We need a G 3/4 air service unit for machine builders, mounted in the supply pipe just ahead of the valves. It has two parts: a filter-regulator and an oil mist lubricator, stocked separately and joined with ordinary hand tools. We expect 8,000 sets a year. It must fill the 140 mm gap our customers already pipe for, with at least 16.5 mm of full thread at each end, and stay within 115 mm above the pipe centreline and 220 mm below it. It hangs in the pipes or from our bracket, a 3 mm plate with a 43 mm hole, so keep it to 3.2 kg.

Supply goes up to 20 bar, at 0 to 80 °C, with compressor oil in the air and the odd knock from a spanner. The outlet must be settable by hand from 0.5 to 10 bar, lock where it's set, hold when the supply pressure wanders, and bleed off if it's turned down. With 10 bar in and 6 bar set, I want 5,000 l/min for no more than 1 bar of drop. Filter to 40 µm. Oiling should start by 300 l/min, with visible drops and an adjustable rate. People must see both the water and oil levels from the front, drain the water under pressure, and top up the oil without stopping the line. Bowls come off without tools, but never by one careless twist. Our stock 0–16 bar gauge has a G 1/4 rear stem and must fit front or back. No electrics.

We're an ordinary pneumatics firm: machine shop, moulding and assembly here, and the usual outside suppliers for castings, forgings, extrusions, pressings, sheet metal, rubber, springs, sintered parts, plating and painting.

---

## What 20 bar and 5,000 l/min ask for

Two loads size the castings. A bowl sealed on a 56 mm bore is pushed down by π·28²·2 N/mm² = 4.9 kN. The joint between the modules, sealed out to 33 mm, is pushed apart by π·16.5²·2 = 1.7 kN. The flow is the harder demand: 1 bar has to cover the regulator and the lubricator together.

## Two modules in 140 mm

Each module is 70 mm between port faces. A threaded nipple between them would mean spinning one module round to fit it, and the thread would decide where its front ended up. Instead, each port pad has wedge-shaped ears at 30°. A front and a rear connector straddle the ears, and two M6×70 screws draw them together, closing the faces on an O-ring. At 1.5 Nm I estimate 3.1 kN of clamp against the 1.7 kN; the drag of the screws' thread lock patches has to be measured and added to that torque.

The bodies, bowls, connectors, sight covers, dome guard and cap are zinc die castings. Aluminium would be lighter, but zinc casts thinner cored walls with less draft, and these bodies are mostly cores. The price is mass, and creep in the heat, for which the check at the end gives zinc up.

## Bowls that show a level and survive a spanner

A clear plastic bowl is the simple way to show a level, but compressor oils can craze it, and here it would carry 4.9 kN warm. So the bowls are metal. Each has a clear polyamide tube, 8 mm outside and 4 mm inside, joined to the bowl by two elbows behind a metal cover with a window. At its 6 mm necks the tube sees 2·(3²+2²)/(3²−2²) = 5.2 MPa.

Four lugs turn 35° onto matching lugs in the body. Each bears on about 17 × 2 mm, so 4.9 kN gives some 36 MPa. A sprung latch blocks the return turn until it is pulled down 4 mm, so removal takes two actions.

## Cleaning the air

Twelve slanted vanes spin the incoming air, and water runs down the round wall. The air turns inward through a bought sintered bronze tube, 30 × 24 × 40 mm and 40 µm. A screwed baffle clamps the tube and screens the sump. Below, a three-turn drain stem lifts its O-ring out of its bore.

## Holding pressure while the supply wanders

A plain 14 mm poppet has 154 mm² exposed to the inlet. A 10 bar change in supply would shift it by 154 N, or 1.9 bar on the diaphragm. So the poppet has a piston about as wide as its seat, running in a sealed cup fed with outlet pressure.

The diaphragm's effective diameter is 32.5 mm, or 830 mm², so 10 bar needs 830 N plus 35 N for the valve spring. A 45 mm diaphragm would need 1,590 N and nearly double the effort at the knob. The main spring gives 57.5 N/mm. After 10.5 turns of 1.5 mm, plus 0.3 mm of preload, it pushes with 923 N.

That stiff spring has a cost. At the full 3 mm of valve stroke it gives up 172 N, or 2.1 bar. A small brass aspirator tube therefore senses outlet pressure in the fast stream along the outlet's roof. As flow rises it draws the pressure under the diaphragm down, and the valve opens further. The narrowest gap at the open valve, under the poppet's head, is about 116 mm².

When the user turns the setting down, the diaphragm lifts off the valve stem and air leaves through a 2 mm hole and the bonnet's vents.

## A setting that stays put

The screw turns without rising. A brass nut, kept from turning by a hexagonal guide, travels down and loads the spring. The thread is left-handed, so clockwise raises the pressure. The knob lifts 4 mm to turn and drops into one of 40 slots to lock, which is 0.03 bar a slot. At 39.5 mm across it passes through the panel nut, so the bracket fits without dismantling the regulator.

## Drawing oil at 300 l/min without choking 5,000

Oil has to climb about 235 mm from the pickup tube's end to the top of the dome, which takes 20 mbar. At 6 bar, 300 l/min moves through an open 18.6 mm throat at 2.6 m/s and makes under 1 mbar. A fixed throat small enough to lift oil would be about 32 mm², and 5,000 l/min would reach the speed of sound in it. So a rubber flap nearly fills the passage and bends aside as the flow grows.

The pressure difference lifts oil past a check ball to a needle. Drops fall through a clear dome inside a metal guard and into the throat. For filling, a ball valve throttles the air feed to the bowl when the plug is loosened, and side holes in the plug vent the bowl while the thread still holds.

## How the pieces are made at 8,000 a year

This volume pays for dies and moulds. The castings need draft, even cored walls and 0.4 mm of stock where they are machined. Seals, threads and port faces are cut afterwards and masked from paint.

The bonnet, knobs, latches, trim covers and inner plastics are injection moulded, with slides or split moulds for barbs and threads. Valve parts, nut, needle and drain are turned from brass bar, and the adjusting screw from steel. The diaphragm, flap and valve face are moulded rubber, the face being cured onto its poppet. Flat steel parts are stamped.

O-rings, gauge, filter tube, balls, screws, clips and pins are bought.

## Order of assembly

Valve, return spring and retainer go into the regulator from below, then deflector, element and baffle. From above come the aspirator tube, diaphragm, slip washer, spring and bonnet unit. The knob snaps on and the panel nut passes over it.

The lubricator is built separately: flap and venturi insert through the outlet, oil and air valves from below, dome and needle from above. The modules are clamped, then covers, plug and gauge are fitted. The bowls go on last, and each then gets its latch, sight tube and cover.

## Check against the brief

These verdicts call for changes that the model below doesn't have yet. All of them hold up its release.

- **Gap and threads:** met. The gap is 140 mm. The filter's inlet chamber cuts into the inlet's thread; starting 16.4 mm from the face, it would leave only about 16 mm behind the mouth's chamfer. So it starts 1 mm further in, which tightens the air's way a little and leaves 17.4 − 0.5 = 16.9 mm. Both ends are cut with a tap of at most 1.5 turns of lead, so that 20.2 − 2.7 − 0.5 = 17 mm stays full at the outlet; two turns would leave 16.1 mm.
- **Room:** met. 101.5 mm above the centreline with the knob lifted, 197 mm below. The oil bowl must drop 136 mm to come straight off its pickup tube. That takes it to about 313 mm below the centreline, so the buyer must still be asked whether the room under the 220 mm is free.
- **Bracket:** met. The 42 mm thread passes the 43 mm hole, and its 21 mm of length take the 3 mm plate and the 4.5 mm nut.
- **Mass:** missed. I estimate 3.3 kg against 3.2 kg; this is the price of zinc. The aluminium called for in the next line more than makes it up.
- **20 bar at 80 °C:** missed in zinc, and to be tested. The 3.5 mm skirt behind the bowl lugs is the place to watch, at an estimated 76 MPa, because zinc creeps when warm. It needs a long hot soak as well as a burst test. At 80 °C zinc would slowly give way and let the bowl fly off, so all the castings must be aluminium, with walls and draft worked out anew. That includes the dome guard and cap, sealed out to 31.5 mm and pushed up by π·15.75²·2 = 1.6 kN, and the sight covers, which hold the elbows in. The clear tubes and dome, at up to 5.7 MPa, and the acetal bonnet over the diaphragm creep when warm too; their long-term strength at 80 °C has to be worked out.
- **0.5 to 10 bar:** met on nominal force with no air flowing. The spring starts at 17 N, below the 77 N for 0.5 bar, and ends at 923 N against 865 N for 10 bar, which takes an estimated 1.1 Nm at the knob. Seal drag of about 9 N leaves only 5% in hand, so the spring's force at the nut's stop must be held closer than that.
- **Steady, locking, relieving:** the lock is met. Steadiness and bleed-off are to be tested.
- **5,000 l/min at 1 bar:** missed by estimate, and to be tested. I estimate 0.7 bar in the regulator and 0.4 bar in the lubricator, 1.1 bar in all. A softer flap must bring the lubricator down to 0.3 bar; oiling then starts later than now, but must still start by 300 l/min. That alone lands on 1 bar with nothing in hand, so the aspirator tube's length must also be tuned on test until the regulator loses no more than 0.6 bar.
- **40 µm:** met by the bought element.
- **Oiling by 300 l/min:** to be tested; estimated start 210 l/min with the present flap. A needle sets the rate and the dome shows the drops.
- **Levels, draining, filling:** both levels show in front. Draining and filling under pressure are to be tested.
- **Bowl removal:** met, by hand in two actions. Safety under pressure is missed: the latch does not sense it, so the user must vent the unit first. The lugs must get a step that pressure seats the bowl in, so that it can't turn until vented; the step's height has to be worked out. The bowl can rise only 0.4 mm now, so the room above its lugs and rim must grow to let it over the step.
- **Gauge:** met, with a G 1/4 port front and back and a plug in the spare one.
- **No electrics:** met.
- **Separate modules:** met; two cross-head screws join them, and a screwdriver reaches these with covers and bowls on.
- **Oil and knocks:** to be tested. The clear tubes stand behind windowed metal, but the knob and latches are plastic.

design.py (build123d, millimetres) builds the pieces and their assembly, and ends with product, the parts list, where each made piece names the folder of its shop programs. Its other words: bodies: what moves as one, the first standing still; joins: how the copies of a body hold; joints: a tree, each at 0 in the pose drawn; stops: copies that meet at the end of a range; couples: gears, screws, belts and cables; followers: pushed along until they touch; springs: their two ends; order: each copy with the way it comes from, and how far; show: about six seconds of the product at work; stands: false if it is held, hung or bolted down; mounted: what a wall, door or bench holds; set: formed after fitting; bends: pressed aside as the other moves; limbs: a latch, tab or flap that bends as part of its piece; yearly: how many are made in a year; spec: the ratings, loads, sizes and flows of such a product. Part 1 of 2:

FILE: design.py
"""Two-part compressed air service unit: filter-regulator and oil mist lubricator, metal bowls, G 3/4."""
from collections import namedtuple
from functools import cache
from math import radians, sin, tan

from build123d import *


AXIS = 197  # port axis above the drain knob's end; all levels below count from it
HALF, TOP, PLATE = 35, 29, 2.5  # half a module's width and height; its top and bottom plates
WALL_X, NOTCH_Y, FRONT = 26.5, 25, 34.5  # end wall, corner notch, face of the blue cover
PAD_Y, EAR_Y, EAR_Z, EAR_TIP, WEDGE = 17.5, 22, 11, 2.6, 30  # port pad and its wedge ears
TIE_Z, CONNECTOR_BACK = 22, -NOTCH_Y - 0.8  # connector screws; the strips stay off the bodies, so that their wedges draw up
BARB_Z = 20  # the covers' barbs start here
STOCK = 0.4  # on cast faces that are machined
G34, G34_PITCH, G14, G14_PITCH = 26.44, 1.814, 13.16, 1.337  # ISO 228 pipe threads
GLAND = 1.15  # depth of a face recess for a cord of 1.5
LEAD_IN = 20  # degrees, where an O-ring enters its bore (ISO 3601-2)

SKIRT_R, SKIRT_Z = 34.5, -46.5
SEAL_R, LUG_R, LUG_Z, LUG_TOP = 28, 30.8, -42, -37.4  # bowl seal and bayonet
LUG_W, GAP_W, TWIST = 20, 21, 35  # lugs, the gaps that they pass, the turn that locks
BOWL_RIM, RIM_RING_Z = -29.4, -32.5
BOWL_R, BOWL_END, BOSS_END, FLAT_Y = 23, -171, -177.5, -18.5
SUMP_TOP, FLAT_TOP = -85, -87.5  # the bowl is round above these, inside and outside, so that the air swirls freely
RAIL_Y, POCKET_Y, SPRING_Y, SPRING_FLOOR = -27.3, -22.6, -25.1, -85.5  # latch rail and its spring's pocket
LATCH_W, LATCH_R, THUMB_R, LATCH_TOP, LATCH_STROKE = 20, 31.4, 35, -43.5, 4
PIN_Z, PIN_R, PIN_L = -74, 1.5, 12
SIGHT_W, SIGHT_TOP, SIGHT_CROWN, WINDOW_W, WINDOW_H = 29, -82, -31.5, 11, 62
TUBE_Y, TUBE_Z, TUBE_L, TUBE_NECK = -23.75, -127, 66, 3.6
ELBOW_REACH, ELBOW_FRONT = 34.6, -29  # wall holes above and below the tube's middle
ELBOW_SHOULDER, ELBOW_SPIGOT = 2.5, 6  # how far they enter the wall
FOOT_Y, FOOT_Z, SCREW_SEAT = -23.5, -172, -27.3  # the sight cover's screw

SEAT_Z, LIFT, COLUMN_END, ROOF_Z = -12, 3, -28, -17  # valve seat and stroke, room over the bowl
SLEEVE_END, DEFLECTOR_SEAT, ELEMENT_L = -9.5, -11, 40  # the first two count from the column's end
DIAPHRAGM_Z, RUBBER, NIP, CUP_Z = 19.5, 1.5, 1.2, 14.5  # diaphragm and gaskets are squeezed to NIP
FOLD_R, PLATE_T, RELIEF_LIFT = 16.25, 2, 1  # 830 mm2 of diaphragm, its steel plates, its way up to the bonnet's ribs
BEAD_R, BEAD_GROOVE, BEAD_DEPTH = 22.8, 2.5, 1.2  # the diaphragm's rim is keyed into the body
ASPIRATOR_X, ASPIRATOR_Z, ASPIRATOR_L = 12.6, 15, 7.6  # the seat of its head
BONNET_Z, BONNET_THREAD, PANEL_THREAD, PANEL_PITCH = 30, 52, 42, 2
KNOB_Z, KNOB_H, KNOB_RIBS, KNOB_LIFT = 56, 41.5, 20, 4
KNOB_R = 19.75  # passes the panel nut, whose crests are 39.84 across
COLLAR_Z, NUT_Z, NUT_END, LEAD, TURNS, SQUARE = 77.5, 73, -8.5, 1.5, 10.5, 7  # M10 left-hand adjusting screw
DRAIN_LIFT, DRAIN_PITCH, DRAIN_TOP = 3.75, 1.25, -168

DOME_X, DOME_TURN, GUARD_R, GUARD_H, GLASS_Z, GLASS_L = -9, 13, 18.3, 42.3, 4.5, 28
RISER_R = 12.4  # oil way in the guard's pillar
CAP_H, CAP_CONE = 16.5, GLASS_Z + GLASS_L + 0.3 - GUARD_H  # the cone presses the O-ring on both dome and guard
NEEDLE_SEAT, NEEDLE_OPEN, NEEDLE_LIFT, NEEDLE_PITCH = -4, 0.75, 3, 0.75
SNAP_Z, SNAP_T, SNAP_R = 14.7, 0.8, 5.3  # a snap ring in the cap stops the needle with its O-ring still in the bore
FILL = (12, -19)
RISER, LOW_RISER, PICKUP, AIR_VALVE = (-6.5, 12.2), (-6.5, 14.7), (-5.7, 13.4), (-15.5, 0)
FLAP_X, FLAP_T, FLAP_NIP, FLAP_R = -13, 2.8, 2.4, 10.6
TONGUE_R, TONGUE_W, TONGUE_T, TONGUE_ROOT, SLIT = 8.8, 16, 1.8, -6, 0.5  # the window's top is flush with the throat
THROAT_R, VENTURI_THREAD, VENTURI_END, DRIP_X = 9.3, 24, 12, DOME_X + 1.5
GAUGE_Y, DIAL = -36, 52  # the gauge's shoulder, and the dial ahead of it

Coil = namedtuple("Coil", "wire outer active_coils free_length fitted_length")
MAIN_SPRING = Coil(4, 24.2, 5.5, 50.6, 50.3)  # 57.5 N/mm, 925 N at the nut's stop; 10 bar and the valve spring take 865 N
VALVE_SPRING = Coil(1.1, 7.6, 12, 32, 23)  # 35 N on the seat, against about 9 N of seal drag
LATCH_SPRING = Coil(0.55, 4.6, 7, 13, 10)
BALL_SPRING = Coil(0.2, 2.6, 7, 6, 5.5)

# A hole is its mouth, its way in, and its cuts in order.
Cut = namedtuple("Cut", "tool d depth pitch", defaults=(0, 0))
UP, DOWN, BACK = (0, 0, 1), (0, 0, -1), (0, 1, 0)
PORT = [Cut("flat", 24.5, 20), Cut("sink", 27.4), Cut("tap", G34, 17.2, G34_PITCH)]  # ISO 228 G 3/4
PIPE_PORT = [Cut("flat", 24.5, HALF - VENTURI_END), PORT[1], Cut("tap", G34, 20.2, G34_PITCH)]  # with at most 1.5 turns of lead on the tap, 17 of full thread, and 16.9 at the inlet
GAUGE_PORT = [Cut("flat", 22), Cut("flat", 11.8, 15.5), Cut("drill", 3, 27.5), Cut("tap", G14, 13, G14_PITCH)]  # ISO 228 G 1/4
REGULATOR_HOLES = [
    ((-HALF, 0, 0), (1, 0, 0), [PORT[0], *PIPE_PORT[1:]]),
    ((HALF, 0, 0), (-1, 0, 0), [PORT[0], Cut("flat", 33, 1.55), PORT[2]]),  # with the joint's O-ring recess
    *[((0, s * FRONT, 0), (0, -s, 0), GAUGE_PORT) for s in (-1, 1)]]
STEM_GUIDE = [((0, 0, 7), UP, [Cut("drill", 5.8, 9), Cut("drill", 7.5, 0.8), Cut("ream", 6, 9)])]  # with a lead-in for the O-ring
SENSING_HOLE = [((ASPIRATOR_X, 0, 16), DOWN, [Cut("drill", 2.8, 10), Cut("flat", 4.2, 16 - ASPIRATOR_Z), Cut("ream", 3, 9)])]  # outlet pressure to the diaphragm
LUBRICATOR_HOLES = [
    ((-HALF, 0, 0), (1, 0, 0), PORT),
    ((HALF, 0, 0), (-1, 0, 0), PIPE_PORT),
    ((VENTURI_END, 0, 0), (-1, 0, 0), [Cut("flat", VENTURI_THREAD - 1, VENTURI_END - FLAP_X - FLAP_NIP), Cut("flat", 21.5, VENTURI_END - FLAP_X),
                                       Cut("tap", VENTURI_THREAD, 10, 1)]),  # the venturi stops on a step; the flap lies behind it
    ((DOME_X, 0, TOP), DOWN, [Cut("flat", 31.5, GLAND), Cut("flat", 13, 13), Cut("tap", 14, 9.6, 1)]),  # oil gallery and dome thread
    ((DRIP_X, 0, 14), DOWN, [Cut("drill", 3, 3.5)]),  # drip hole
    ((*RISER, TOP - GLAND), DOWN, [Cut("drill", 3, 19.5)]),  # oil riser
    ((*FILL, TOP), DOWN, [Cut("flat", 15.5, GLAND), Cut("flat", 12.5, 2), Cut("flat", 10.5, 24), Cut("tap", 12, 21.5, 1.5)])]
UNDERSIDE_HOLES = [
    ((*PICKUP, COLUMN_END), UP, [Cut("flat", 7, 11), Cut("tap", 8, 9.2, 1)]),
    ((*AIR_VALVE, COLUMN_END), UP, [Cut("flat", 5.8, 11.5), Cut("ream", 6, 8)])]
BOWL_WAYS = [  # inlet pressure to the oil bowl, and oil from it past the venturi
    ((AIR_VALVE[0] - 1.2, 0, COLUMN_END + 11.5), UP, [Cut("drill", 2, 5)]),
    ((*LOW_RISER, COLUMN_END + 11), UP, [Cut("drill", 3.5, 29.5)])]
BOWL_HOLES = [
    *[((0, FLAT_Y, TUBE_Z + s * ELBOW_REACH), BACK, [Cut("drill", 6.2, 8), Cut("flat", 8.4, ELBOW_SHOULDER + 1.9)]) for s in (1, -1)],
    ((0, FOOT_Y, FOOT_Z), BACK, [Cut("drill", 3.3, 11.2), Cut("tap", 4, 9.6, 0.7)])]
DRAIN_HOLE = [((0, 0, BOSS_END), UP, [Cut("flat", 27), Cut("drill", 15, 10), Cut("flat", 19.5, GLAND), Cut("tap", 16, 12, 1)])]
FRONT_TIE_HOLES = [((0, -HALF, s * TIE_Z), BACK, [Cut("drill", 6.6, 11), Cut("sink", 12.6)]) for s in (1, -1)]
REAR_TIE_HOLES = [((0, -HALF, s * TIE_Z), BACK, [Cut("drill", 5, 14), Cut("tap", 6, 12, 1)]) for s in (1, -1)]

CUT, KEEP = Mode.SUBTRACT, Mode.INTERSECT


def facing(at, way):
    """A plane that looks along a way; its x is the product's x, or level and toward y where the way has a share of x."""
    return Plane(at, x_dir=(-way[1] / way[0], 1, 0) if way[0] else (1, 0, 0), z_dir=way)


def turned(profile, mode=Mode.ADD, at=(0, 0, 0), way=UP):
    """Revolves a profile of (radius, height)."""
    axis = facing(at, way)
    with BuildSketch(Plane(at, x_dir=axis.x_dir, z_dir=-axis.y_dir)) as section:
        Polygon(*profile, align=None)
    return revolve(section.sketch, Axis(at, way), mode=mode)


def solid(profile):
    """A profile closed along its axis."""
    return [(0, profile[0][1]), *profile, (0, profile[-1][1])]


def peg(at, way, d, length, draft=1, mode=Mode.ADD):
    """A round boss or core that narrows along its way."""
    return turned(solid([(d / 2, 0), (d / 2 - length * tan(radians(draft)), length)]), mode, at, way)


def pad(at, way, w, h, length, draft=1, mode=Mode.ADD, r=0):
    """A rectangular boss or pocket that narrows along its way."""
    with BuildSketch(facing(at, way)) as outline:
        RectangleRounded(w, h, r) if r else Rectangle(w, h)
    return extrude(outline.sketch, length, taper=draft, mode=mode)


def prism(plane, corners, length, mode=Mode.ADD, both=False, draft=0):
    with BuildSketch(plane) as outline:
        Polygon(*corners, align=None)
    return extrude(outline.sketch, length, dir=plane.z_dir, both=both, taper=draft, mode=mode)


def mirrored(corners):
    """A half outline completed across its second axis."""
    return [*corners, *[(-u, v) for u, v in reversed(corners) if u]]


def around(feature, count, mode=Mode.ADD, start=0):
    add([Rot(Z=start + 360 * k / count) * feature for k in range(count)], mode=mode)


def machine(holes):
    for at, way, cuts in holes:
        for tool, d, depth, _ in cuts:
            point = {"drill": d / 2 / tan(radians(59)), "sink": d / 2}.get(tool, 0)
            turned([(0, -2 * STOCK), (d / 2, -2 * STOCK), (d / 2, depth), (0, depth + point)], CUT, at, way)


def ear(y):
    """Thickness of a port pad's ear, at y from the port axis."""
    return EAR_TIP + (EAR_Y - y) * tan(radians(WEDGE))


# ---------------------------------------------------------------- bodies

SKIRT_BORE = [(SEAL_R + 0.6, SKIRT_Z), (SEAL_R + 0.6, -37), (SEAL_R, -35.5), (SEAL_R, -TOP)]
BAYONET_GROOVE = (LUG_R + 0.2, LUG_Z, -37)  # radius, from, to
COLUMN_BORE = [(12.5, COLUMN_END), (12.2, COLUMN_END + 0.5), (12.2, COLUMN_END + 3), (11.1, COLUMN_END + 3),
               (11.1, COLUMN_END + 4.2), (10.5, COLUMN_END + 4.2), (10.5, SEAT_Z)]
COLUMN_THREAD, RETAINER_TOP = 10, 8
PORT_CORE, GATE_Z = [(11.95, 0), (11.5, 20.6)], -41
BONNET_RELIEF = (BONNET_THREAD / 2 + 0.2, 20.5, 23)


def ring(r0, r1, z0, z1, mode=Mode.ADD):
    return turned([(r0, z0), (r1, z0), (r1, z1), (r0, z1)], mode)


def port_boss(side):
    turned([(0, 0), (15.8, 0), (15.8, 19.4), (0, 20.6)], at=(side * 32, 0, 0), way=(-side, 0, 0))  # its inner end is coned for draft


@cache
def body_frame():
    """What both die castings share: plates, end walls, port pads, drum and skirt."""
    end, under = HALF + STOCK, TOP - PLATE
    with BuildPart() as frame:
        side = [(24.3, -32.5), (24.4, -NOTCH_Y), (WALL_X, -NOTCH_Y), (WALL_X + 0.2, -PAD_Y), (end, -PAD_Y)]
        prism(Plane.XY, mirrored(side + [(x, -y) for x, y in reversed(side)]), under + 1, both=True)
        for sy in (-1, 1):
            pad((0, sy * HALF, 0), (0, -sy, 0), 45.6, 60, HALF, 0.8, CUT)
            pad((0, sy * HALF, 0), (0, -sy, 0), 48.6, 2 * BARB_Z - 2, HALF, 0.8, CUT)
            pad((0, sy * HALF, 0), (0, -sy, 0), 52, 2 * BARB_Z - 2, HALF - NOTCH_Y, 0.8, CUT)
            for sx in (-1, 1):
                pad((sx * 28.25, sy * PAD_Y, 0), (0, -sy, 0), 3, 35.6, PAD_Y, 1, CUT, r=1)  # cored behind the pad
                for sz in (-1, 1):
                    pad((sx * 36.8, sy * PAD_Y, sz * 22.1), (0, -sy, 0), 16, 7.6, PAD_Y, 0.8, CUT, r=3.5)  # screw channel
                    pad((sx * 23.7, sy * 26.15, sz * (BARB_Z + 4)), (sx, 0, 0), 2.3, 8.6, 2, 0, CUT)  # notch for a cover's barb
                wedge = [(end, PAD_Y), (end, EAR_Y), (HALF - ear(EAR_Y), EAR_Y), (HALF - ear(PAD_Y), PAD_Y)]
                prism(Plane.XY, [(sx * x, sy * y) for x, y in wedge], EAR_Z, both=True)
        with BuildPart():
            prism(Plane.YZ, mirrored([(0, under - 0.6), (HALF, under), (HALF, TOP)]), end, both=True)
            prism(Plane.YZ, mirrored([(0, 0.6 - under), (HALF, -under), (HALF, -TOP), (0, -TOP - 0.5)]), end, both=True)
            side = [(WALL_X - 0.2, -HALF), (WALL_X, -NOTCH_Y), (end, -NOTCH_Y)]
            prism(Plane.XY, mirrored(side + [(x, -y) for x, y in reversed(side)]), TOP + 1, KEEP, both=True)
        turned(solid([(SKIRT_R - 0.8, SKIRT_Z - STOCK), (SKIRT_R, SKIRT_Z + 1), (SKIRT_R, 1 - TOP), (28.5, 1 - TOP),
                      (28.5, ROOF_Z + 1), (26.5, ROOF_Z + 3), (5, ROOF_Z + 4)]))
        for s in (-1, 1):
            port_boss(s)
        with Locations(Rot(Z=-45) * Pos(0, 4.4 - SKIRT_R, -39) * Rot(Z=90)):  # pip on the side to which the bowl opens
            Sphere(5)
        with BuildSketch(Plane.XZ.offset(SKIRT_R - 1.5)):  # lock index over the latch
            with Locations((4, -39)):
                Rectangle(7, 12.5)
            with Locations((3.4, -39)):
                Rectangle(6, 10.3, mode=CUT)
            with Locations((0, -39)):
                Circle(5.8)
                Circle(4.7, mode=CUT)
                Rectangle(7, 14, align=(Align.MAX, Align.CENTER), mode=CUT)
                Circle(3.7)
                Circle(2.6, mode=CUT)
        extrude(amount=2)
    return frame.part


def core_skirt():
    """The bottom core: lugs, seal bore and the room over the bowl."""
    turned(solid([(SEAL_R + 0.3, SKIRT_Z - 1), (SEAL_R + 0.05, -37.5), (SEAL_R - 0.3, -36), (SEAL_R - 0.55, -TOP - STOCK),
                  (25.6, -TOP - STOCK), (25.25, ROOF_Z - 1), (24.3, ROOF_Z)]), CUT)
    with BuildPart(mode=Mode.PRIVATE) as gaps:
        around(pad((0, 0, SKIRT_Z - 1), UP, GAP_W, 70, 8, 0, Mode.PRIVATE), 4)
        peg((0, 0, SKIRT_Z - 1), UP, 2 * LUG_R + 1, 7, 1.5, KEEP)
    with BuildPart(mode=Mode.PRIVATE) as notch:  # for the latch
        pad((0, -SEAL_R, SKIRT_Z - 1), UP, GAP_W, 12, LATCH_TOP - SKIRT_Z + 1.5, 0)
        peg((0, 0, SKIRT_Z - 1), UP, 2 * LATCH_R + 1.2, 7, 1.5, KEEP)
    add([gaps.part, notch.part], mode=CUT)


def machine_frame():
    """Port faces, skirt and bayonet."""
    Box(2 * HALF, 100, 200, mode=KEEP)
    ring(20, 40, SKIRT_Z - 1, SKIRT_Z, CUT)
    turned([(24, SKIRT_Z), *SKIRT_BORE, (24, -TOP)], CUT)
    ring(24, *BAYONET_GROOVE, CUT)


def inlet_chamber(mode):
    return pad((-12.7, 0, ROOF_Z - 1), UP, 10, 32, 30.5, 1, mode, r=2)  # starts behind the inlet's full thread


def outlet_passage(mode):
    return pad((16, 0, 0), (-1, 0, 0), 19.4, 16.4, 23.2, 1, mode, r=4.5)


def gate_pad(side):
    """On the side of the skirt that faces the other module."""
    pad((side * (HALF + STOCK), 0, GATE_Z), (-side, 0, 0), 8, 7, 2.4, 0)


@cache
def cast_regulator_body():
    with BuildPart() as body:
        add(body_frame())
        turned(solid([(13.9, -15), (13.9, 12), (21, 13), (28.7, 17.5), (28.7, TOP - 1), (28.3, TOP - 1), (28, BONNET_Z + STOCK)]))  # valve column and diaphragm cup
        for s in (-1, 1):
            pad((-12.9, 0, 0), (0, s, 0), 15.4, 31, 19, r=2)  # jacket of the inlet chamber
            peg((0, 0, 0), (0, s, 0), 21.4, FRONT + STOCK, 0.8)  # gauge boss
        peg((0, 0, 0), (1, 0, 0), 26.4, 14, 0)  # wall of the outlet
        gate_pad(1)
        core_skirt()
        inlet_chamber(CUT)
        peg((0, 0, 13), DOWN, 28.4, 13 - COLUMN_END + STOCK, 0.9)
        turned(solid([(10.3, COLUMN_END - 1), (9.9, SEAT_Z + 1), (8.1, SEAT_Z + 1), (7.4, SEAT_Z - STOCK), (7, SEAT_Z - STOCK), (6.7, -1)]), CUT)  # valve chamber and seat lip
        peg((-HALF - 1, 0, 0), (1, 0, 0), 23.9, 19.6, 1.2, CUT)
        turned(solid(PORT_CORE), CUT, (HALF + 1, 0, 0), (-1, 0, 0))
        outlet_passage(CUT)
        turned(solid([(24.95, BONNET_Z + 1), (24.6, DIAPHRAGM_Z + STOCK), (20.4, DIAPHRAGM_Z + STOCK), (19, 16), (11, 16), (10.5, CUP_Z)]), CUT)
        for s in (-1, 1):
            peg((0, s * HALF, 0), (0, -s, 0), 11.3, 23, 1.2, CUT)
    return body.part


def make_regulator_body():
    with BuildPart() as body:
        add(cast_regulator_body())
        machine_frame()
        turned(solid([(16, COLUMN_END - 1), (16, COLUMN_END), *COLUMN_BORE]), CUT)
        ring(0, 11, COLUMN_END, COLUMN_END + COLUMN_THREAD, CUT)  # M22 x 1 for the retainer
        ring(0, BONNET_THREAD / 2 - 0.75, DIAPHRAGM_Z, BONNET_Z, CUT)
        ring(0, HALF, BONNET_Z, BONNET_Z + 1, CUT)
        ring(BEAD_R - BEAD_GROOVE / 2, BEAD_R + BEAD_GROOVE / 2, DIAPHRAGM_Z - BEAD_DEPTH, DIAPHRAGM_Z, CUT)
        ring(0, *BONNET_RELIEF, CUT)
        ring(0, BONNET_THREAD / 2, BONNET_RELIEF[2], BONNET_Z, CUT)  # M52 x 1.5
        machine(REGULATOR_HOLES + STEM_GUIDE + SENSING_HOLE)
    return body.part


def shaft_relief(mode):
    return [pad((x, 7, (z + 23.4) / 2), (0, -1, 0), w, 23.4 - z, 18, 2.5, mode) for x, w, z in ((12, 19.2, 15.7), (8.8, 12.8, 14.1))]


def shaft_pockets(mode):
    return [pad((9.3, y, ROOF_Z - 1), UP, 6.2, w, h, 1, mode, r=1) for y, w, h in ((-11.5, 17, 17), (-17.05, 5.9, 27.5))]


def fill_hole(mode):
    return peg((*FILL, TOP), DOWN, 9.9, TOP - ROOF_Z + 1, 0.9, mode)


@cache
def cast_lubricator_body():
    with BuildPart() as body:
        add(body_frame())
        turned(solid([(9.8, 0), (9.8, 23.5), (18, 24.5), (18, TOP - 1)]), at=(DOME_X, 0, 0))  # dome boss
        for s in (-1, 1):
            pad((0, 0, -12.5), (0, s, 0), 30, 5, 9)  # fills the crevice under the venturi
        pad((RISER[0], 0, 6), BACK, 7.4, 43, LOW_RISER[1] + 4, r=1)  # oil riser
        pad((FILL[0], 0, 6), (0, -1, 0), 16.8, 43, -FILL[1])  # fill shaft, cored from behind and from below
        peg((*FILL, -TOP + 1), UP, 16, 2 * TOP - 2, 0)
        shaft_relief(CUT)
        gate_pad(-1)
        core_skirt()
        shaft_pockets(CUT)
        pad((1.5, 0, ROOF_Z - 1), UP, 21.6, 7, 3.5, 3, CUT, r=2)  # cored under the venturi
        peg((-20, 0, 0), (1, 0, 0), 28.6, 40, 0)  # venturi tube
        for place, d in ((PICKUP, 6.5), (AIR_VALVE, 5.3)):  # bosses
            peg((*place, ROOF_Z + 1), DOWN, d + 6.5, ROOF_Z + 1 - COLUMN_END, 2)
            peg((*place, COLUMN_END), UP, d, 10.7, 1.8, CUT)
        turned(solid([*PORT_CORE, (THROAT_R + 0.1, 20.6), (THROAT_R, 24)]), CUT, (-HALF - 1, 0, 0), (1, 0, 0))
        turned(solid([PORT_CORE[0], (11.5, 23.6), (11.15, 23.6), (10.4, HALF + 0.6 - FLAP_X)]), CUT, (HALF + 1, 0, 0), (-1, 0, 0))
        turned(solid([(6.2, TOP), (5.85, 16.4), (3.8, 16.4), (3.5, 14)]), CUT, (DOME_X, 0, 0))
        fill_hole(CUT)
    return body.part


def make_lubricator_body():
    with BuildPart() as body:
        add(cast_lubricator_body())
        machine_frame()
        machine(LUBRICATOR_HOLES + UNDERSIDE_HOLES + BOWL_WAYS)
    return body.part


@cache
def make_lubricator_cover():
    h, edge = 26.2, -NOTCH_Y - 0.2
    with BuildPart() as cover:
        pad((0, edge, 0), (0, -1, 0), 2 * WALL_X, 2 * h, FRONT + edge)
        chamfer(cover.faces().sort_by(Axis.Y)[0].edges().filter_by(Axis.Z), 0.9)
        pad((0, edge, 0), (0, -1, 0), 49.4, 60, FRONT + edge - 2, mode=CUT)
        for sx in (-1, 1):
            barb = [(sx * x, edge - y) for x, y in [(25, 0), (24.6, 0), (23.9, 1.4), (23.9, 2), (25, 2)]]
            for z in (BARB_Z, 0.2 - h):
                prism(Plane.XY.offset(z), barb, h - 0.2 - BARB_Z)
        chevron = [(-6, 27), (0.4, 27), (24.8, 0), (0.4, -27), (-6, -27), (18.4, 0)]
        prism(Plane.XZ.offset(FRONT - 0.7), chevron, 1, CUT)
    return cover.part


def make_regulator_cover():
    with BuildPart() as cover:
        add(make_lubricator_cover())
        peg((0, 3 - FRONT, 0), (0, -1, 0), 22.2, 4, 2, CUT)
    return cover.part


@cache
def cast_connector():
    back, root = CONNECTOR_BACK, -EAR_Y - 0.8
    with BuildPart() as strip:
        pad((0, back, 0), (0, -1, 0), 16.2, 2 * TOP + 0.4, HALF + back, r=1)
        pad((0, back, 0), BACK, 15.8, 2 * EAR_Z + 4, -back - 18.3, 1.5)  # short jaws with round roots
        with BuildSketch() as notch:
            Polygon(*mirrored([(ear(18), -18), (ear(-root), root)]), align=None)
            fillet(notch.vertices().group_by(Axis.Y)[0], 0.8)
        extrude(amount=EAR_Z + 3, both=True, mode=CUT)
        for z in (-7.5, 0, 7.5):
            pad((0, root, z), (0, -1, 0), 3.4, 2.8, 9, 2, CUT, r=1)  # cored; the ribs between tie the jaws
        for s in (-1, 1):
            pad((0, back, s * 15), (0, -1, 0), 5.2, 3, 6, 2.5, CUT, r=1)
            peg((0, back, s * TIE_Z), (0, -1, 0), 4.6, 10, 2, CUT)
    return strip.part


def make_front_connector():
    with BuildPart() as strip:
        add(cast_connector())
        machine(FRONT_TIE_HOLES)
    return strip.part


def make_rear_connector():
    with BuildPart() as strip:
        add(cast_connector())
        machine(REAR_TIE_HOLES)
    return strip.part


# ---------------------------------------------------------------- bowls: bowl, latch and sight cover share their module's origin

RAIL_HEAD, HOOK = (-50.5, LUG_Z), (-97, FLAT_TOP + 0.5)  # heights of the flanges that hold latch and cover


@cache
def cast_bowl():
    with BuildPart() as bowl:
        with BuildSketch(Plane.XZ) as outside:
            Polygon(*solid([(4.5, BOSS_END - STOCK), (12.8, BOSS_END - 0.26), (13, BOWL_END), (BOWL_R, BOWL_END + 0.5), (BOWL_R, LUG_Z + 1)]), align=None)
            fillet(outside.vertices().sort_by_distance((BOWL_R, BOWL_END, 0))[0], 9)
        revolve(axis=Axis.Z)
        prism(Plane.XY.offset(FLAT_TOP), mirrored([(6, FLAT_Y), (16, FLAT_Y + 0.2), (16, -30)]), -AXIS, CUT)  # flat for the sight glass
        turned(solid([(15, LUG_Z - 1.5), (SEAL_R + 0.3, LUG_Z), (SEAL_R + 0.15, BOWL_RIM)]))
        with BuildPart() as lugs:
            around(pad((0, 28, LUG_Z), UP, LUG_W, 12, LUG_TOP - LUG_Z, 1.5, Mode.PRIVATE), 4, start=TWIST)
            around(pad((20, GAP_W / 2 - 1, LUG_Z - 1), (1, 0, 0), 2.2, 4, 12, 0.8, Mode.PRIVATE), 2)  # turning stops
            peg((0, 0, LUG_Z - 4), UP, 2 * LUG_R, 10, 1.5, KEEP)
        pad((0, FLAT_Y + 1, (LUG_Z + 1 + HOOK[0]) / 2), (0, -1, 0), 11.4, LUG_Z + 1 - HOOK[0], FLAT_Y + 1 - RAIL_Y)  # latch rail
        pad((0, RAIL_Y + 1.25, RAIL_HEAD[0]), UP, 14.4, 2.5, RAIL_HEAD[1] - RAIL_HEAD[0] + 1, 0)
        pad((0, FLAT_Y + 1, sum(HOOK) / 2), (0, -1, 0), 20, HOOK[1] - HOOK[0], 5, 0)
        pad((0, -23.5, HOOK[0]), UP, 24.2, 3, HOOK[1] - HOOK[0], 0)
        pad((0, RAIL_Y, FLAT_TOP - 6), BACK, 12.8, 12, FLAT_Y - RAIL_Y, mode=CUT)  # room for the upper elbow
        pad((0, -9, FOOT_Z), (0, -1, 0), 8.8, 9.4, -9 - FOOT_Y, r=2)  # foot for the cover's screw
        with BuildPart(mode=CUT):
            with BuildSketch(Plane.XZ) as room:
                Polygon(*solid([(19.4, BOWL_END + 3), (20.5, -40.5), (24, -37), (24.3, BOWL_RIM)]), align=None)
                fillet(room.vertices().sort_by_distance((19.4, BOWL_END + 3, 0))[0], 6)
            revolve(axis=Axis.Z)
            prism(Plane.YZ, [(-14.5, BOWL_END), (-15.3, SUMP_TOP), (-30, SUMP_TOP), (-30, BOWL_END)], 25, CUT, both=True)
            pad((0, -15.6, BOWL_END), UP, 15.6, 8, SUMP_TOP - BOWL_END, 0.6, CUT)  # thick wall for the elbows
            peg((0, 0, BOWL_END + 4), DOWN, 14.4, 7.5, 3)
        length, depth = LATCH_SPRING.fitted_length, POCKET_Y - RAIL_Y
        pad((0, RAIL_Y, SPRING_FLOOR + length / 2 + 0.05), BACK, 5.1, length + 0.2, depth, 0.6, CUT, r=0.2)  # holds the spring loaded while latch and pin go in
        pad((0, RAIL_Y, PIN_Z - 1), BACK, 2 * PIN_R + 0.4, 2 * PIN_R + 2.2, depth, 0.6, CUT, r=0.5)  # the pin's slot and stop
        pad((0, RAIL_Y, -57), BACK, 6.8, 26, depth, 2, CUT, r=1)
        pad((0, FLAT_Y, TUBE_Z), BACK, 8, 55, 3, 3, CUT, r=2)  # cored behind the tube
        for s in (-1, 1):
            mouth = (0, FLAT_Y, TUBE_Z + s * ELBOW_REACH)
            peg(mouth, BACK, 5.6, 4.2, 3, CUT)
            peg(mouth, BACK, 9.2, 1.8, LEAD_IN, CUT)  # lead-in for the elbow's O-ring
        peg((0, FOOT_Y, FOOT_Z), BACK, 3, 11.2, 1.7, CUT)
    return bowl.part


BOWL_NECK = [(SEAL_R - 0.5, BOWL_RIM), (SEAL_R - 0.08, -30.4), (SEAL_R - 0.08, LUG_TOP + 0.3)]
RIM_GROOVE = (SEAL_R - 1.7, RIM_RING_Z - 1.35, RIM_RING_Z + 1.35)  # 15% squeeze on a greased ring


@cache
def make_oil_bowl():
    with BuildPart() as bowl:
        add(cast_bowl())
        turned([(20, BOWL_RIM), *BOWL_NECK, (35, BOWL_NECK[-1][1]), (35, 0), (20, 0)], CUT)
        ring(30, *RIM_GROOVE, CUT)
        machine(BOWL_HOLES)
    return bowl.part


def make_filter_bowl():
    with BuildPart() as bowl:
        add(make_oil_bowl())
        machine(DRAIN_HOLE)
    return bowl.part


LATCH_BACK, LATCH_LIP, LATCH_LIP_T = -22.5, 4, 2.1


def make_latch():
    ledge, inner = PIN_Z - 4, RAIL_Y - 0.25
    with BuildPart() as latch:
        turned(solid([(THUMB_R, ledge - 1), (THUMB_R, PIN_Z + 4), (LATCH_R, PIN_Z + 5), (LATCH_R, LATCH_TOP + 1)]))
        with BuildPart():  # grip ribs in the form of an arrow
            for k in range(7):
                ring(30, LATCH_R + 0.4, -59.6 - 1.35 * k, -58.9 - 1.35 * k)
            prism(Plane.XZ, [(-9.6, -58.5), (9.6, -58.5), (0, -68.8)], 40, KEEP)
        pad((0, LATCH_BACK, -60), (0, -1, 0), 15.8, 60, LATCH_BACK - inner, mode=CUT)
        pad((0, inner, -57), (0, -1, 0), 9, 22, 1.8, 3, CUT, r=1)  # cored from behind
        for s in (-1, 1):
            pad((s * 5.45, inner, PIN_Z), (0, -1, 0), 3.9, 4.4, 4.8, 1, CUT, r=0.6)
            pad((s * 7.1, LATCH_BACK - LATCH_LIP_T / 2, LATCH_TOP - LATCH_LIP), UP, 2.2, LATCH_LIP_T, LATCH_LIP + 1, 0)  # lip behind the rail
        pad((0, LATCH_BACK, (LATCH_TOP + ledge) / 2), (0, -1, 0), LATCH_W + 0.4, LATCH_TOP - ledge + 0.2, 16, mode=KEEP)
        pad((0, inner - 0.7, ledge + 1), DOWN, 12.4, 1.4, 6.5, 0)  # tail with a rib on each edge; it runs under the sight cover
        pad((0, inner - 1.5, ledge - 0.2), DOWN, 10.6, 1, 6, 0, CUT)
        peg((0, -36, PIN_Z), BACK, 2 * PIN_R - 0.08, 10, 0, CUT)
    return latch.part


LIP_T = 3.4  # the lips hook behind the bowl's flanges, level with the upper elbow
SIGHT_ROOM = mirrored([(SIGHT_W / 2 - 1.85, FLAT_Y), (SIGHT_W / 2 - 2.25, -26.4), (6.6, ELBOW_FRONT - 0.1)])


def make_sight_cover():
    middle, h, w = (SIGHT_TOP + BOSS_END) / 2, SIGHT_TOP - BOSS_END, SIGHT_W / 2
    with BuildPart() as cover:
        with BuildSketch(Plane.XY.offset(BOSS_END)):
            with BuildLine():
                Polyline((0.3 - w, -28), (-w, FLAT_Y), (w, FLAT_Y), (w - 0.3, -28))
                ThreePointArc((w - 0.3, -28), (0, SIGHT_CROWN), (0.3 - w, -28))
            make_face()
            fillet(vertices().group_by(Axis.Y)[0], 0.8)
        extrude(amount=h)
        prism(Plane.XY.offset(BOSS_END), SIGHT_ROOM, h, CUT)
        pad((0, -29.5, FOOT_Z), BACK, 12, 2 * (FOOT_Z - BOSS_END) - 0.6, FOOT_Y + 29.5, 2, r=2)
        for s in (-1, 1):
            pad((s * (w - 2.7), FLAT_Y - LIP_T / 2, HOOK[0]), UP, 2.6, LIP_T, FLAT_TOP - HOOK[0] - 0.5, 0)
        pad((0, FLAT_Y, middle), (0, -1, 0), 40, h, 15, 0.6, KEEP)
        for s in (-1, 1):
            pad((s * (w - 1), FLAT_Y - 1.4, SIGHT_TOP - 1), UP, 1.6, 2.8, 4, 0)
        ring(0, BOWL_R + 0.15, FLAT_TOP - 0.5, 0, CUT)
        turned(solid([(4.6, -32), (4.4, SCREW_SEAT), (2.25, SCREW_SEAT), (2.6, FLAT_Y)]), CUT, (0, 0, FOOT_Z), BACK)
        pad((0, -32, TUBE_Z), BACK, WINDOW_W + 0.3, WINDOW_H + 0.3, 4, 2, CUT)
        pad((0, -32, TUBE_Z), BACK, WINDOW_W + 4.4, WINDOW_H + 4.4, 1.7, 20, CUT, r=1.2)
    return cover.part


ELBOW_MOUTH = 7


def elbow_socket(mode):
    floor = ELBOW_REACH - TUBE_L / 2 - 0.4
    return turned(solid([(4.25, ELBOW_MOUTH), (4.18, 3), (3.2, 3), (3.15, floor), (2.1, floor), (2, -2.6)]), mode, (0, TUBE_Y - FLAT_Y, 0))


def make_sight_elbow():
    """Plugs into the bowl's wall along +y and takes the sight tube from +z."""
    with BuildPart() as elbow:
        pad((0, 0, (ELBOW_MOUTH - 4.6) / 2), (0, -1, 0), 11.6, ELBOW_MOUTH + 4.6, FLAT_Y - ELBOW_FRONT, 0.7, r=0.6)
        turned(solid([(4.1, 0), (4.1, ELBOW_SHOULDER), (3, ELBOW_SHOULDER), (3, ELBOW_SPIGOT - 1.2), (2.9, ELBOW_SPIGOT)]), way=BACK)  # its shoulder keeps the O-ring in the wall
        elbow_socket(CUT)
        peg((0, ELBOW_SPIGOT, 0), (0, -1, 0), 3, ELBOW_SPIGOT + FLAT_Y - TUBE_Y, 1, CUT)
    return elbow.part


def make_tube(outer, inner, length):
    with BuildPart() as tube:
        ring(inner / 2, outer / 2, 0, length)
    return tube.part


TUBE_ENDS = [[(r, s * (TUBE_L / 2 - z)) for r, z in ((2.6, 0), (3, 0.7), (3, TUBE_NECK), (4, TUBE_NECK))] for s in (-1, 1)]  # necks for radial O-rings


def make_sight_tube():
    with BuildPart() as tube:
        turned(solid(TUBE_ENDS[0] + TUBE_ENDS[1][::-1]))
        Hole(2)
    return tube.part


def hexagon(flats, z0, z1, mode=Mode.ADD, draft=0):
    with BuildSketch(Plane.XY.offset(z0)) as outline:
        RegularPolygon(flats / 2, 6, major_radius=False)
    extrude(outline.sketch, z1 - z0, taper=draft, mode=mode)


def flutes(count, r, d, z0, z1, draft=0):
    """Round grip grooves on a circle of radius r."""
    around(peg((r, 0, z1), DOWN, d, z1 - z0, draft, Mode.PRIVATE), count, CUT)


DRAIN_HEX, DRAIN_HEX_H, DRAIN_L = 22, 4.5, DRAIN_TOP - BOSS_END
DRAIN_OUTSIDE = [(7.4, DRAIN_L), (8, DRAIN_L - 0.6), (8, 0)]  # M16 x 1
DRAIN_RELIEF = (7.3, 0, 1.6)
DRAIN_BORE = [(5.4, DRAIN_L), (5, DRAIN_L - 0.7), (5, DRAIN_L - 3.8)]


def make_drain_housing():
    with BuildPart() as housing:
        hexagon(DRAIN_HEX, -DRAIN_HEX_H, 0)
        turned(solid(DRAIN_OUTSIDE))
        ring(9, *DRAIN_RELIEF, CUT)
        turned(solid(DRAIN_BORE), CUT)
        ring(0, 4, -DRAIN_HEX_H, DRAIN_L, CUT)  # M8
    return housing.part


DRAIN_STEM = [(2.8, -27), (3.2, -26.4), (3.2, -15.6), (4, -14.8), (4, -3.2), (4.9, -3.2), (4.9, 0), (6.4, 0), (6.4, 1.5)]
CLIP_T = 0.7
CLIP_Z = -DRAIN_L - DRAIN_HEX_H - DRAIN_LIFT - CLIP_T  # an E-clip meets the housing before the knob can
DRAIN_GROOVES = [(3.8, -2.5, -0.5), (3.2, -6, -3.2), (2.5, CLIP_Z, CLIP_Z + 0.8)]  # O-ring, thread relief, DIN 6799 clip
DRAIN_WAY = [((0, 0, DRAIN_STEM[0][1]), UP, [Cut("drill", 3, 23.4)])]
DRAIN_CROSS = [((3.2, 0, -4.6), (-1, 0, 0), [Cut("drill", 2, 6.6)])]


def spindle(profile, grooves=(), holes=()):
    """A turned piece: its outline, its grooves (radius, from, to) and its holes."""
    with BuildPart() as piece:
        turned(solid(profile))
        for groove in grooves:
            ring(20, *groove, CUT)
        machine(holes)
    return piece.part


def make_drain_stem():
    return spindle(DRAIN_STEM, DRAIN_GROOVES, DRAIN_WAY + DRAIN_CROSS)


DRAIN_KNOB_H = AXIS + DRAIN_TOP + CLIP_Z - 0.15


def make_drain_knob():
    with BuildPart() as knob:
        turned(solid([(9, 0), (9.7, 0.7), (9.9, DRAIN_KNOB_H)]))
        around(peg((10.1, 0, 0), UP, 1.7, DRAIN_KNOB_H, 0.6, Mode.PRIVATE), 24, CUT, start=7.5)
        turned([(5.2, DRAIN_KNOB_H), (5.4, 2.2), (7.2, 2.2), (7.5, DRAIN_KNOB_H)], CUT)  # cored
        turned(solid([(2, 0), (2, 2), (3.16, 2), (3.16, 7), (3.35, DRAIN_KNOB_H)]), CUT)
    return knob.part


# ---------------------------------------------------------------- regulator

THRUST_T = 1.5
BONNET_FOOT, BONNET_ROOF = DIAPHRAGM_Z + NIP + PLATE_T - BONNET_Z, COLLAR_Z + THRUST_T - BONNET_Z
BONNET_TOP, KNOB_RIM = BONNET_ROOF + 4, KNOB_Z - BONNET_Z
SHOULDER, FLANGE_H, PANEL_NUT_H = KNOB_RIM - 1, 3, 4.5
LOCK_SLOTS, LOCK_H = 40, 3.6  # teeth and slots are pointed, so that they find each other at any setting
CATCH_Z, CATCH_R, FINGER_W = 35.2, 16.9, 7  # the bonnet's four barbed fingers, above the rim of the locked knob
LEDGE_Z, GROOVE_R, RIDGE_R = CATCH_Z - KNOB_LIFT, CATCH_R + 0.05, CATCH_R - 0.28
KNOB_GROOVE = [(GROOVE_R, LEDGE_Z), (GROOVE_R, LEDGE_Z + 0.8), (RIDGE_R, LEDGE_Z + 2.3), (GROOVE_R, CATCH_Z - 0.1),
               (GROOVE_R, CATCH_Z + 2.2)]  # the barbs click over its ridge and stop on its square ledge


def panel_groove(turns):
    """The visible turns of the panel thread."""
    r, z = PANEL_THREAD / 2, FLANGE_H + PANEL_NUT_H + 1
    with BuildSketch(Plane.XZ) as vee:
        Polygon((r + 0.1, z - 0.85), (r - 1.1, z - 0.15), (r - 1.1, z + 0.15), (r + 0.1, z + 0.85), align=None)
    turn = sweep(vee.sketch, Edge.make_helix(PANEL_PITCH, PANEL_PITCH, r, (0, 0, z)), is_frenet=True, mode=Mode.PRIVATE)
    for k in range(turns):
        add(Pos(Z=k * PANEL_PITCH) * Rot(Z=90) * turn, mode=CUT)


def lock_tooth():
    with BuildPart(mode=Mode.PRIVATE) as tooth:
        prism(Plane.XY.offset(SHOULDER), [(15.8, -1.15), (17.4, -0.25), (17.4, 0.25), (15.8, 1.15)], LOCK_H + 2)
        prism(Plane.YZ, mirrored([(1.2, 0), (1.2, KNOB_RIM + LOCK_H - 2), (0, KNOB_RIM + LOCK_H)]), 20, KEEP)
    return tooth.part


@cache
def make_bonnet():
    r, barb = PANEL_THREAD / 2, KNOB_RIM + CATCH_Z
    with BuildPart() as bonnet:
        turned(solid([(25.2, BONNET_FOOT), (BONNET_THREAD / 2, BONNET_FOOT + 0.8), (BONNET_THREAD / 2, 0), (28.3, 0.05), (28.3, FLANGE_H - 0.8),
                      (27.3, FLANGE_H - 0.2), (r, FLANGE_H), (r, SHOULDER - 0.6), (r - 0.8, SHOULDER), (16, SHOULDER + 0.2), (16, BONNET_TOP)]))
        tooth = lock_tooth()
        for k in range(-3, 4):  # a row of locking teeth in front and behind
            around(tooth, 2, start=90 + 360 * k / LOCK_SLOTS)
        with BuildPart():  # fingers
            around(pad((15, 0, BONNET_TOP), UP, 6, FINGER_W, 12, 0.5, Mode.PRIVATE), 4)
            turned([(13.5, BONNET_TOP), (15.85, BONNET_TOP), (15.85, barb), (CATCH_R, barb), (CATCH_R, barb + 0.5), (15.85, barb + 2.5),
                    (14.4, barb + 2.5), (14.1, BONNET_TOP + 0.6)], KEEP)
        with BuildPart(mode=CUT):  # six ribs stiffen the flange and stop the diaphragm's plate
            turned(solid([(22.2, BONNET_FOOT), (22.1, -1), (21.1, 0), (18.5, 0), (17.5, 1), (17.1, SHOULDER - 5), (14.8, SHOULDER - 3)]))
            around(pad((18.6, 0, SHOULDER), DOWN, 12, 2.6, SHOULDER - BONNET_FOOT - RELIEF_LIFT, 0.5, Mode.PRIVATE), 6, CUT, start=30)
        with BuildPart(mode=CUT) as guide:  # for the nut
            hexagon(25, SHOULDER - 4, BONNET_ROOF, draft=0.5)
            fillet(guide.edges().group_by(Axis.Z)[-1], 0.25)
        ring(0, 5.15, 0, KNOB_Z, CUT)
        for s in (-1, 1):
            peg((s * 4.5, 22, 18), (0, -1, 0), 3.2, 7, 1, CUT)  # vents, four times the relief hole
        panel_groove(8)
    return bonnet.part


def make_panel_nut():
    with BuildPart() as nut:
        turned([(PANEL_THREAD / 2, 0), (28, 0), (29.3, 0.6), (29.25, 3.2), (28.4, 3.8), (PANEL_THREAD / 2, PANEL_NUT_H)])
    return nut.part


CROWN_Z = 36
KNOB_ROOF, SOCKET_W = KNOB_H - 3.3, 12.4


@cache
def moulded_knob():
    socket = BONNET_TOP - KNOB_RIM
    with BuildPart() as knob:
        with BuildSketch(Plane.XZ):
            with BuildLine():
                Polyline((19, CROWN_Z), (KNOB_R, CROWN_Z), (KNOB_R - 0.1, KNOB_H - 0.6), (KNOB_R - 0.7, KNOB_H), (17.1, KNOB_H), (16.5, KNOB_H - 1),
                         (3, KNOB_H - 1), (2.4, KNOB_H), (0, KNOB_H), (0, 0), (18.9, 0), (KNOB_R - 0.3, 1), (KNOB_R - 0.3, 4), (KNOB_R, 5), (KNOB_R, 26), (19, 28))
                ThreePointArc((19, 28), (18.5, 32), (19, CROWN_Z))
            make_face()
        revolve(axis=Axis.Z)
        around(turned(solid([(1.4, 3.5), (2.7, 5.5), (2.7, 29)]), Mode.PRIVATE, (KNOB_R + 1.8, 0, 0)), KNOB_RIBS, CUT)
        around(pad((KNOB_R + 0.3, 0, KNOB_H), DOWN, 2.6, 3.4, 4.6, 2, Mode.PRIVATE), 16, CUT)  # notched crown
        peg((0, 0, 0), UP, 33, KNOB_ROOF, 0.6, CUT)
        around(prism(Plane.XY, [(16, -1.18), (17.55, -0.31), (17.55, 0.31), (16, 1.18)], LOCK_H + 0.3, Mode.PRIVATE, draft=0.7), LOCK_SLOTS, CUT)  # locking slots
        around(prism(Plane.YZ.offset(16), [(-1.42, 0), (1.42, 0), (0, 2.4)], 1.6, Mode.PRIVATE), LOCK_SLOTS, CUT)  # their mouths flare until they meet
        pad((0, 0, KNOB_H - 3), DOWN, SOCKET_W, SOCKET_W, KNOB_H - 3 - socket, r=3.5)  # drive socket; it rests on the bonnet
        pad((0, 0, socket), UP, SQUARE + 0.45, SQUARE + 0.45, KNOB_ROOF - socket, 0.5, CUT, r=1.2)
        floor, roof = knob.faces().filter_by(Plane.XY).filter_by_position(Axis.Z, KNOB_ROOF - 0.1, KNOB_ROOF + 0.1).sort_by(SortBy.AREA)
        fillet(roof.inner_wires().edges(), 1.3)  # round roots under the roof
        fillet(floor.edges() + roof.outer_wire().edges(), 0.9)
    return knob.part


def make_knob():
    with BuildPart() as knob:
        add(moulded_knob())
        turned([(15, LEDGE_Z), *KNOB_GROOVE, (15, KNOB_GROOVE[-1][1])], CUT)
    return knob.part


STOP_Z = NUT_Z - COLLAR_Z + NUT_END - LEAD * TURNS  # an M8 lock nut ends the travelling nut's way
SCREW_LOW = [(3.2, STOP_Z - 12), (4, STOP_Z - 11.2), (4, STOP_Z), (5, STOP_Z), (5, -2), (8, -2)]
SQUARE_Z, SQUARE_R = 5, 4.5  # the square's corners are turned off, to clear the round corners of the knob's socket
SCREW_HIGH = [(SQUARE_R - 0.5, 16), (SQUARE_R, 15.5), (SQUARE_R, SQUARE_Z), (5, SQUARE_Z - 0.5), (5, 0), (8, 0)]
SCREW_GROOVES = [(3.2, STOP_Z - 2, STOP_Z), (4, -5, -2)]  # thread reliefs


def make_adjusting_screw():
    with BuildPart() as screw:
        add(spindle(SCREW_LOW + SCREW_HIGH[::-1], SCREW_GROOVES))
        around(pad((SQUARE, 0, SQUARE_Z), UP, SQUARE, 20, 12, 0, Mode.PRIVATE), 4, CUT)
    return screw.part


NUT_HEX, NUT_H = 24, COLLAR_Z - 2 - NUT_Z
NUT_SPIGOT = [(7.5, NUT_END), (7.9, NUT_END + 0.6), (7.9, 0)]  # centres the spring


def make_travelling_nut():
    with BuildPart() as nut:
        hexagon(NUT_HEX, 0, NUT_H)
        turned(solid(NUT_SPIGOT))
        Hole(5)
    return nut.part


def make_spring(coil):
    return make_tube(coil.outer, coil.outer - 2 * coil.wire, coil.fitted_length)


def make_main_spring():
    return make_spring(MAIN_SPRING)


def make_valve_spring():
    return make_spring(VALVE_SPRING)


def make_latch_spring():
    return make_spring(LATCH_SPRING)


def make_ball_spring():
    return make_spring(BALL_SPRING)


def make_diaphragm():
    """A beaded rim and a flat middle; plate and slip washer back all but the narrow fold between them."""
    with BuildPart() as diaphragm:
        with BuildSketch(Plane.XZ):
            with BuildLine():
                Polyline((FOLD_R - 2.1, RUBBER), (RELIEF_SHOULDER, RUBBER), (RELIEF_SHOULDER, 0), (FOLD_R - 1.1, 0), (FOLD_R - 1, 0.7))
                ThreePointArc((FOLD_R - 1, 0.7), (FOLD_R, 1.6), (FOLD_R + 1, 0.7))
                Polyline((FOLD_R + 1, 0.7), (FOLD_R + 1.1, 0), (BEAD_R - 0.85, 0), (BEAD_R - 0.6, -1))
                ThreePointArc((BEAD_R - 0.6, -1), (BEAD_R, -1.5), (BEAD_R + 0.6, -1))
                Polyline((BEAD_R + 0.6, -1), (BEAD_R + 0.85, 0), (25, 0), (25, RUBBER), (FOLD_R + 2.1, RUBBER))
                ThreePointArc((FOLD_R + 2.1, RUBBER), (FOLD_R, 2.9), (FOLD_R - 2.1, RUBBER))
            make_face()
        revolve(axis=Axis.Z)
    return diaphragm.part


def make_diaphragm_plate():
    return make_tube(2 * FOLD_R - 4.5, 12.1, PLATE_T)


def make_slip_washer():
    return make_tube(50, 2 * FOLD_R + 4.5, PLATE_T)


RELIEF_TOP, RELIEF_FOOT = NIP + PLATE_T, CUP_Z + LIFT - DIAPHRAGM_Z  # with the supply off, its foot rests on the body and carries the spring
RELIEF_SHOULDER, RELIEF_PAD_Z = 7.2, -0.7  # the plate bears on the shoulder, not on the rubber; the stem's tip shuts on the pad
RELIEF_WAY = [((0, 0, RELIEF_FOOT), UP, [Cut("flat", 6.5, RELIEF_PAD_Z + RUBBER - RELIEF_FOOT), Cut("drill", 2, 5)])]


def relief_outline(top):
    return [(6, top), (6, NIP), (RELIEF_SHOULDER, NIP), (RELIEF_SHOULDER, 0), (10, 0), (10, RELIEF_FOOT)]


def make_relief_seat():
    """Its rim is rolled over the plate, and centres the spring."""
    with BuildPart() as seat:
        add(spindle(relief_outline(RELIEF_TOP), holes=RELIEF_WAY))
        ring(5, 7.5, RELIEF_TOP, RELIEF_TOP + 1.2)
        ring(0, 5, 2, 6, CUT)
    return seat.part


def make_relief_pad():
    return make_tube(6.8, 2, RUBBER)


ASPIRATOR = [(1.4, 0), (1.51, 0.8), (1.51, ASPIRATOR_L), (2, ASPIRATOR_L), (2, ASPIRATOR_L + 0.8)]  # pressed in up to its head
ASPIRATOR_BORE = [((0, 0, 0), UP, [Cut("drill", 2, ASPIRATOR_L + 1.5)])]


def make_aspirator_tube():
    """Its end stands in the jet along the outlet's roof, whose suction opens the valve further as the flow rises."""
    return spindle(ASPIRATOR, holes=ASPIRATOR_BORE)


STEM_TIP = DIAPHRAGM_Z + RELIEF_PAD_Z + 0.2 - SEAT_Z

STEM_HIGH = [(2.4, STEM_TIP), (2.96, STEM_TIP - 0.8), (2.96, 18), (3, 17)]
STEM_LOW = [(1.7, -7.5), (2.012, -6.9), (2.012, 0), (3, 0)]
STEM_GROOVE = (1.7, 24, 26)  # both sliding seals are squeezed 13% and greased
BALANCE_WAY = [((0, 0, -7.5), UP, [Cut("drill", 1.6, 16)])]  # outlet pressure to the room under the poppet
BALANCE_CROSS = [((3, 0, 7.5), (-1, 0, 0), [Cut("drill", 1.6, 6.2)])]  # above the place where the seat's jet strikes the stem


def make_valve_stem():
    return spindle(STEM_HIGH + STEM_LOW[::-1], [STEM_GROOVE], BALANCE_WAY + BALANCE_CROSS)


FACE_Z = -1.3
POPPET = [(6.7, -27.3), (7.1, -26.6), (7.1, -3.9), (8.5, -2.6), (8.5, FACE_Z), (4, FACE_Z), (4, 0)]  # its piston is as wide as the seat's lip
POPPET_GROOVES = [(5.95, -25.6, -23.6), (5.6, -20, -3.9)]  # O-ring, waist for the air
POPPET_BORE = [((0, 0, POPPET[0][1]), UP, [Cut("flat", 8, 19.3), Cut("drill", 3.8, 29), Cut("ream", 4, 28.5)])]


def make_poppet():
    return spindle(POPPET, POPPET_GROOVES, POPPET_BORE)


def make_valve_face():
    return make_tube(17, 8, RUBBER)  # vulcanised onto the poppet


RETAINER_NECK, RETAINER_END = [(9.15, RETAINER_TOP), (9, -2), (8.8, -5)], -35.5


def make_valve_retainer():
    """A threaded sleeve; three ribs carry the poppet's balance cup and the baffle's thread, and take a pronged key."""
    with BuildPart() as retainer:
        around(pad((9.7, 0, -1), DOWN, 4.4, 2, 14.5, 0.6, Mode.PRIVATE), 3, start=90)
        turned([(9, RETAINER_TOP), (10.5, RETAINER_TOP), (11, RETAINER_TOP - 0.5), (11, 0), (13.8, 0), (13.7, SLEEVE_END), (11.6, SLEEVE_END), (11.5, -2), (9, -2)])
        turned(solid(RETAINER_NECK), CUT)
        turned(solid([(8.8, -5), (8.65, -17), (6.3, -17), (6.1, RETAINER_END)]))
        turned(solid([(7.7, -5), (7.28, -6), (7.2, -15)]), CUT)
        ring(0, 4, RETAINER_END, -17, CUT)  # M8
    return retainer.part


VANES, VANE_TOP, VANE_H, VANE_T, VANE_ROOT, VANE_R = 12, -3, 5, 1.7, 15, 23.3


def make_deflector():
    root = 15.2
    with BuildPart() as deflector:
        a, b = (VANE_H - VANE_T) / 2, (VANE_H + VANE_T) / 2
        vane = [(-b, VANE_TOP), (-a, VANE_TOP), (b, VANE_TOP - VANE_H), (a, VANE_TOP - VANE_H)]
        around(prism(Plane.YZ.offset(VANE_ROOT), vane, 11, Mode.PRIVATE), VANES)
        peg((0, 0, 0), DOWN, 2 * VANE_R, 10, 1, KEEP)
        turned([(13.95, VANE_TOP), (16.6, VANE_TOP), (16.6, VANE_TOP - VANE_H), (16.5, DEFLECTOR_SEAT - 3.5), (15.3, DEFLECTOR_SEAT - 3.5),
                (root, DEFLECTOR_SEAT), (12.1, DEFLECTOR_SEAT), (12.1, SLEEVE_END), (13.85, SLEEVE_END)])  # its skirt centres gasket and element
        fillet(deflector.edges().filter_by(GeomType.CIRCLE).sort_by_distance((root, 0, DEFLECTOR_SEAT))[0], 0.65)  # the skirt's root
    return deflector.part


def make_element_gasket():
    return make_tube(29.4, 24, RUBBER)  # inside the round root of the deflector's skirt


def make_filter_element():
    return make_tube(30, 24, ELEMENT_L)  # 40 micron


STUD, BAFFLE_R, BAFFLE_RIM = (17, 34), 18.3, -2.5  # the baffle's M8 thread; its rim screens the sump
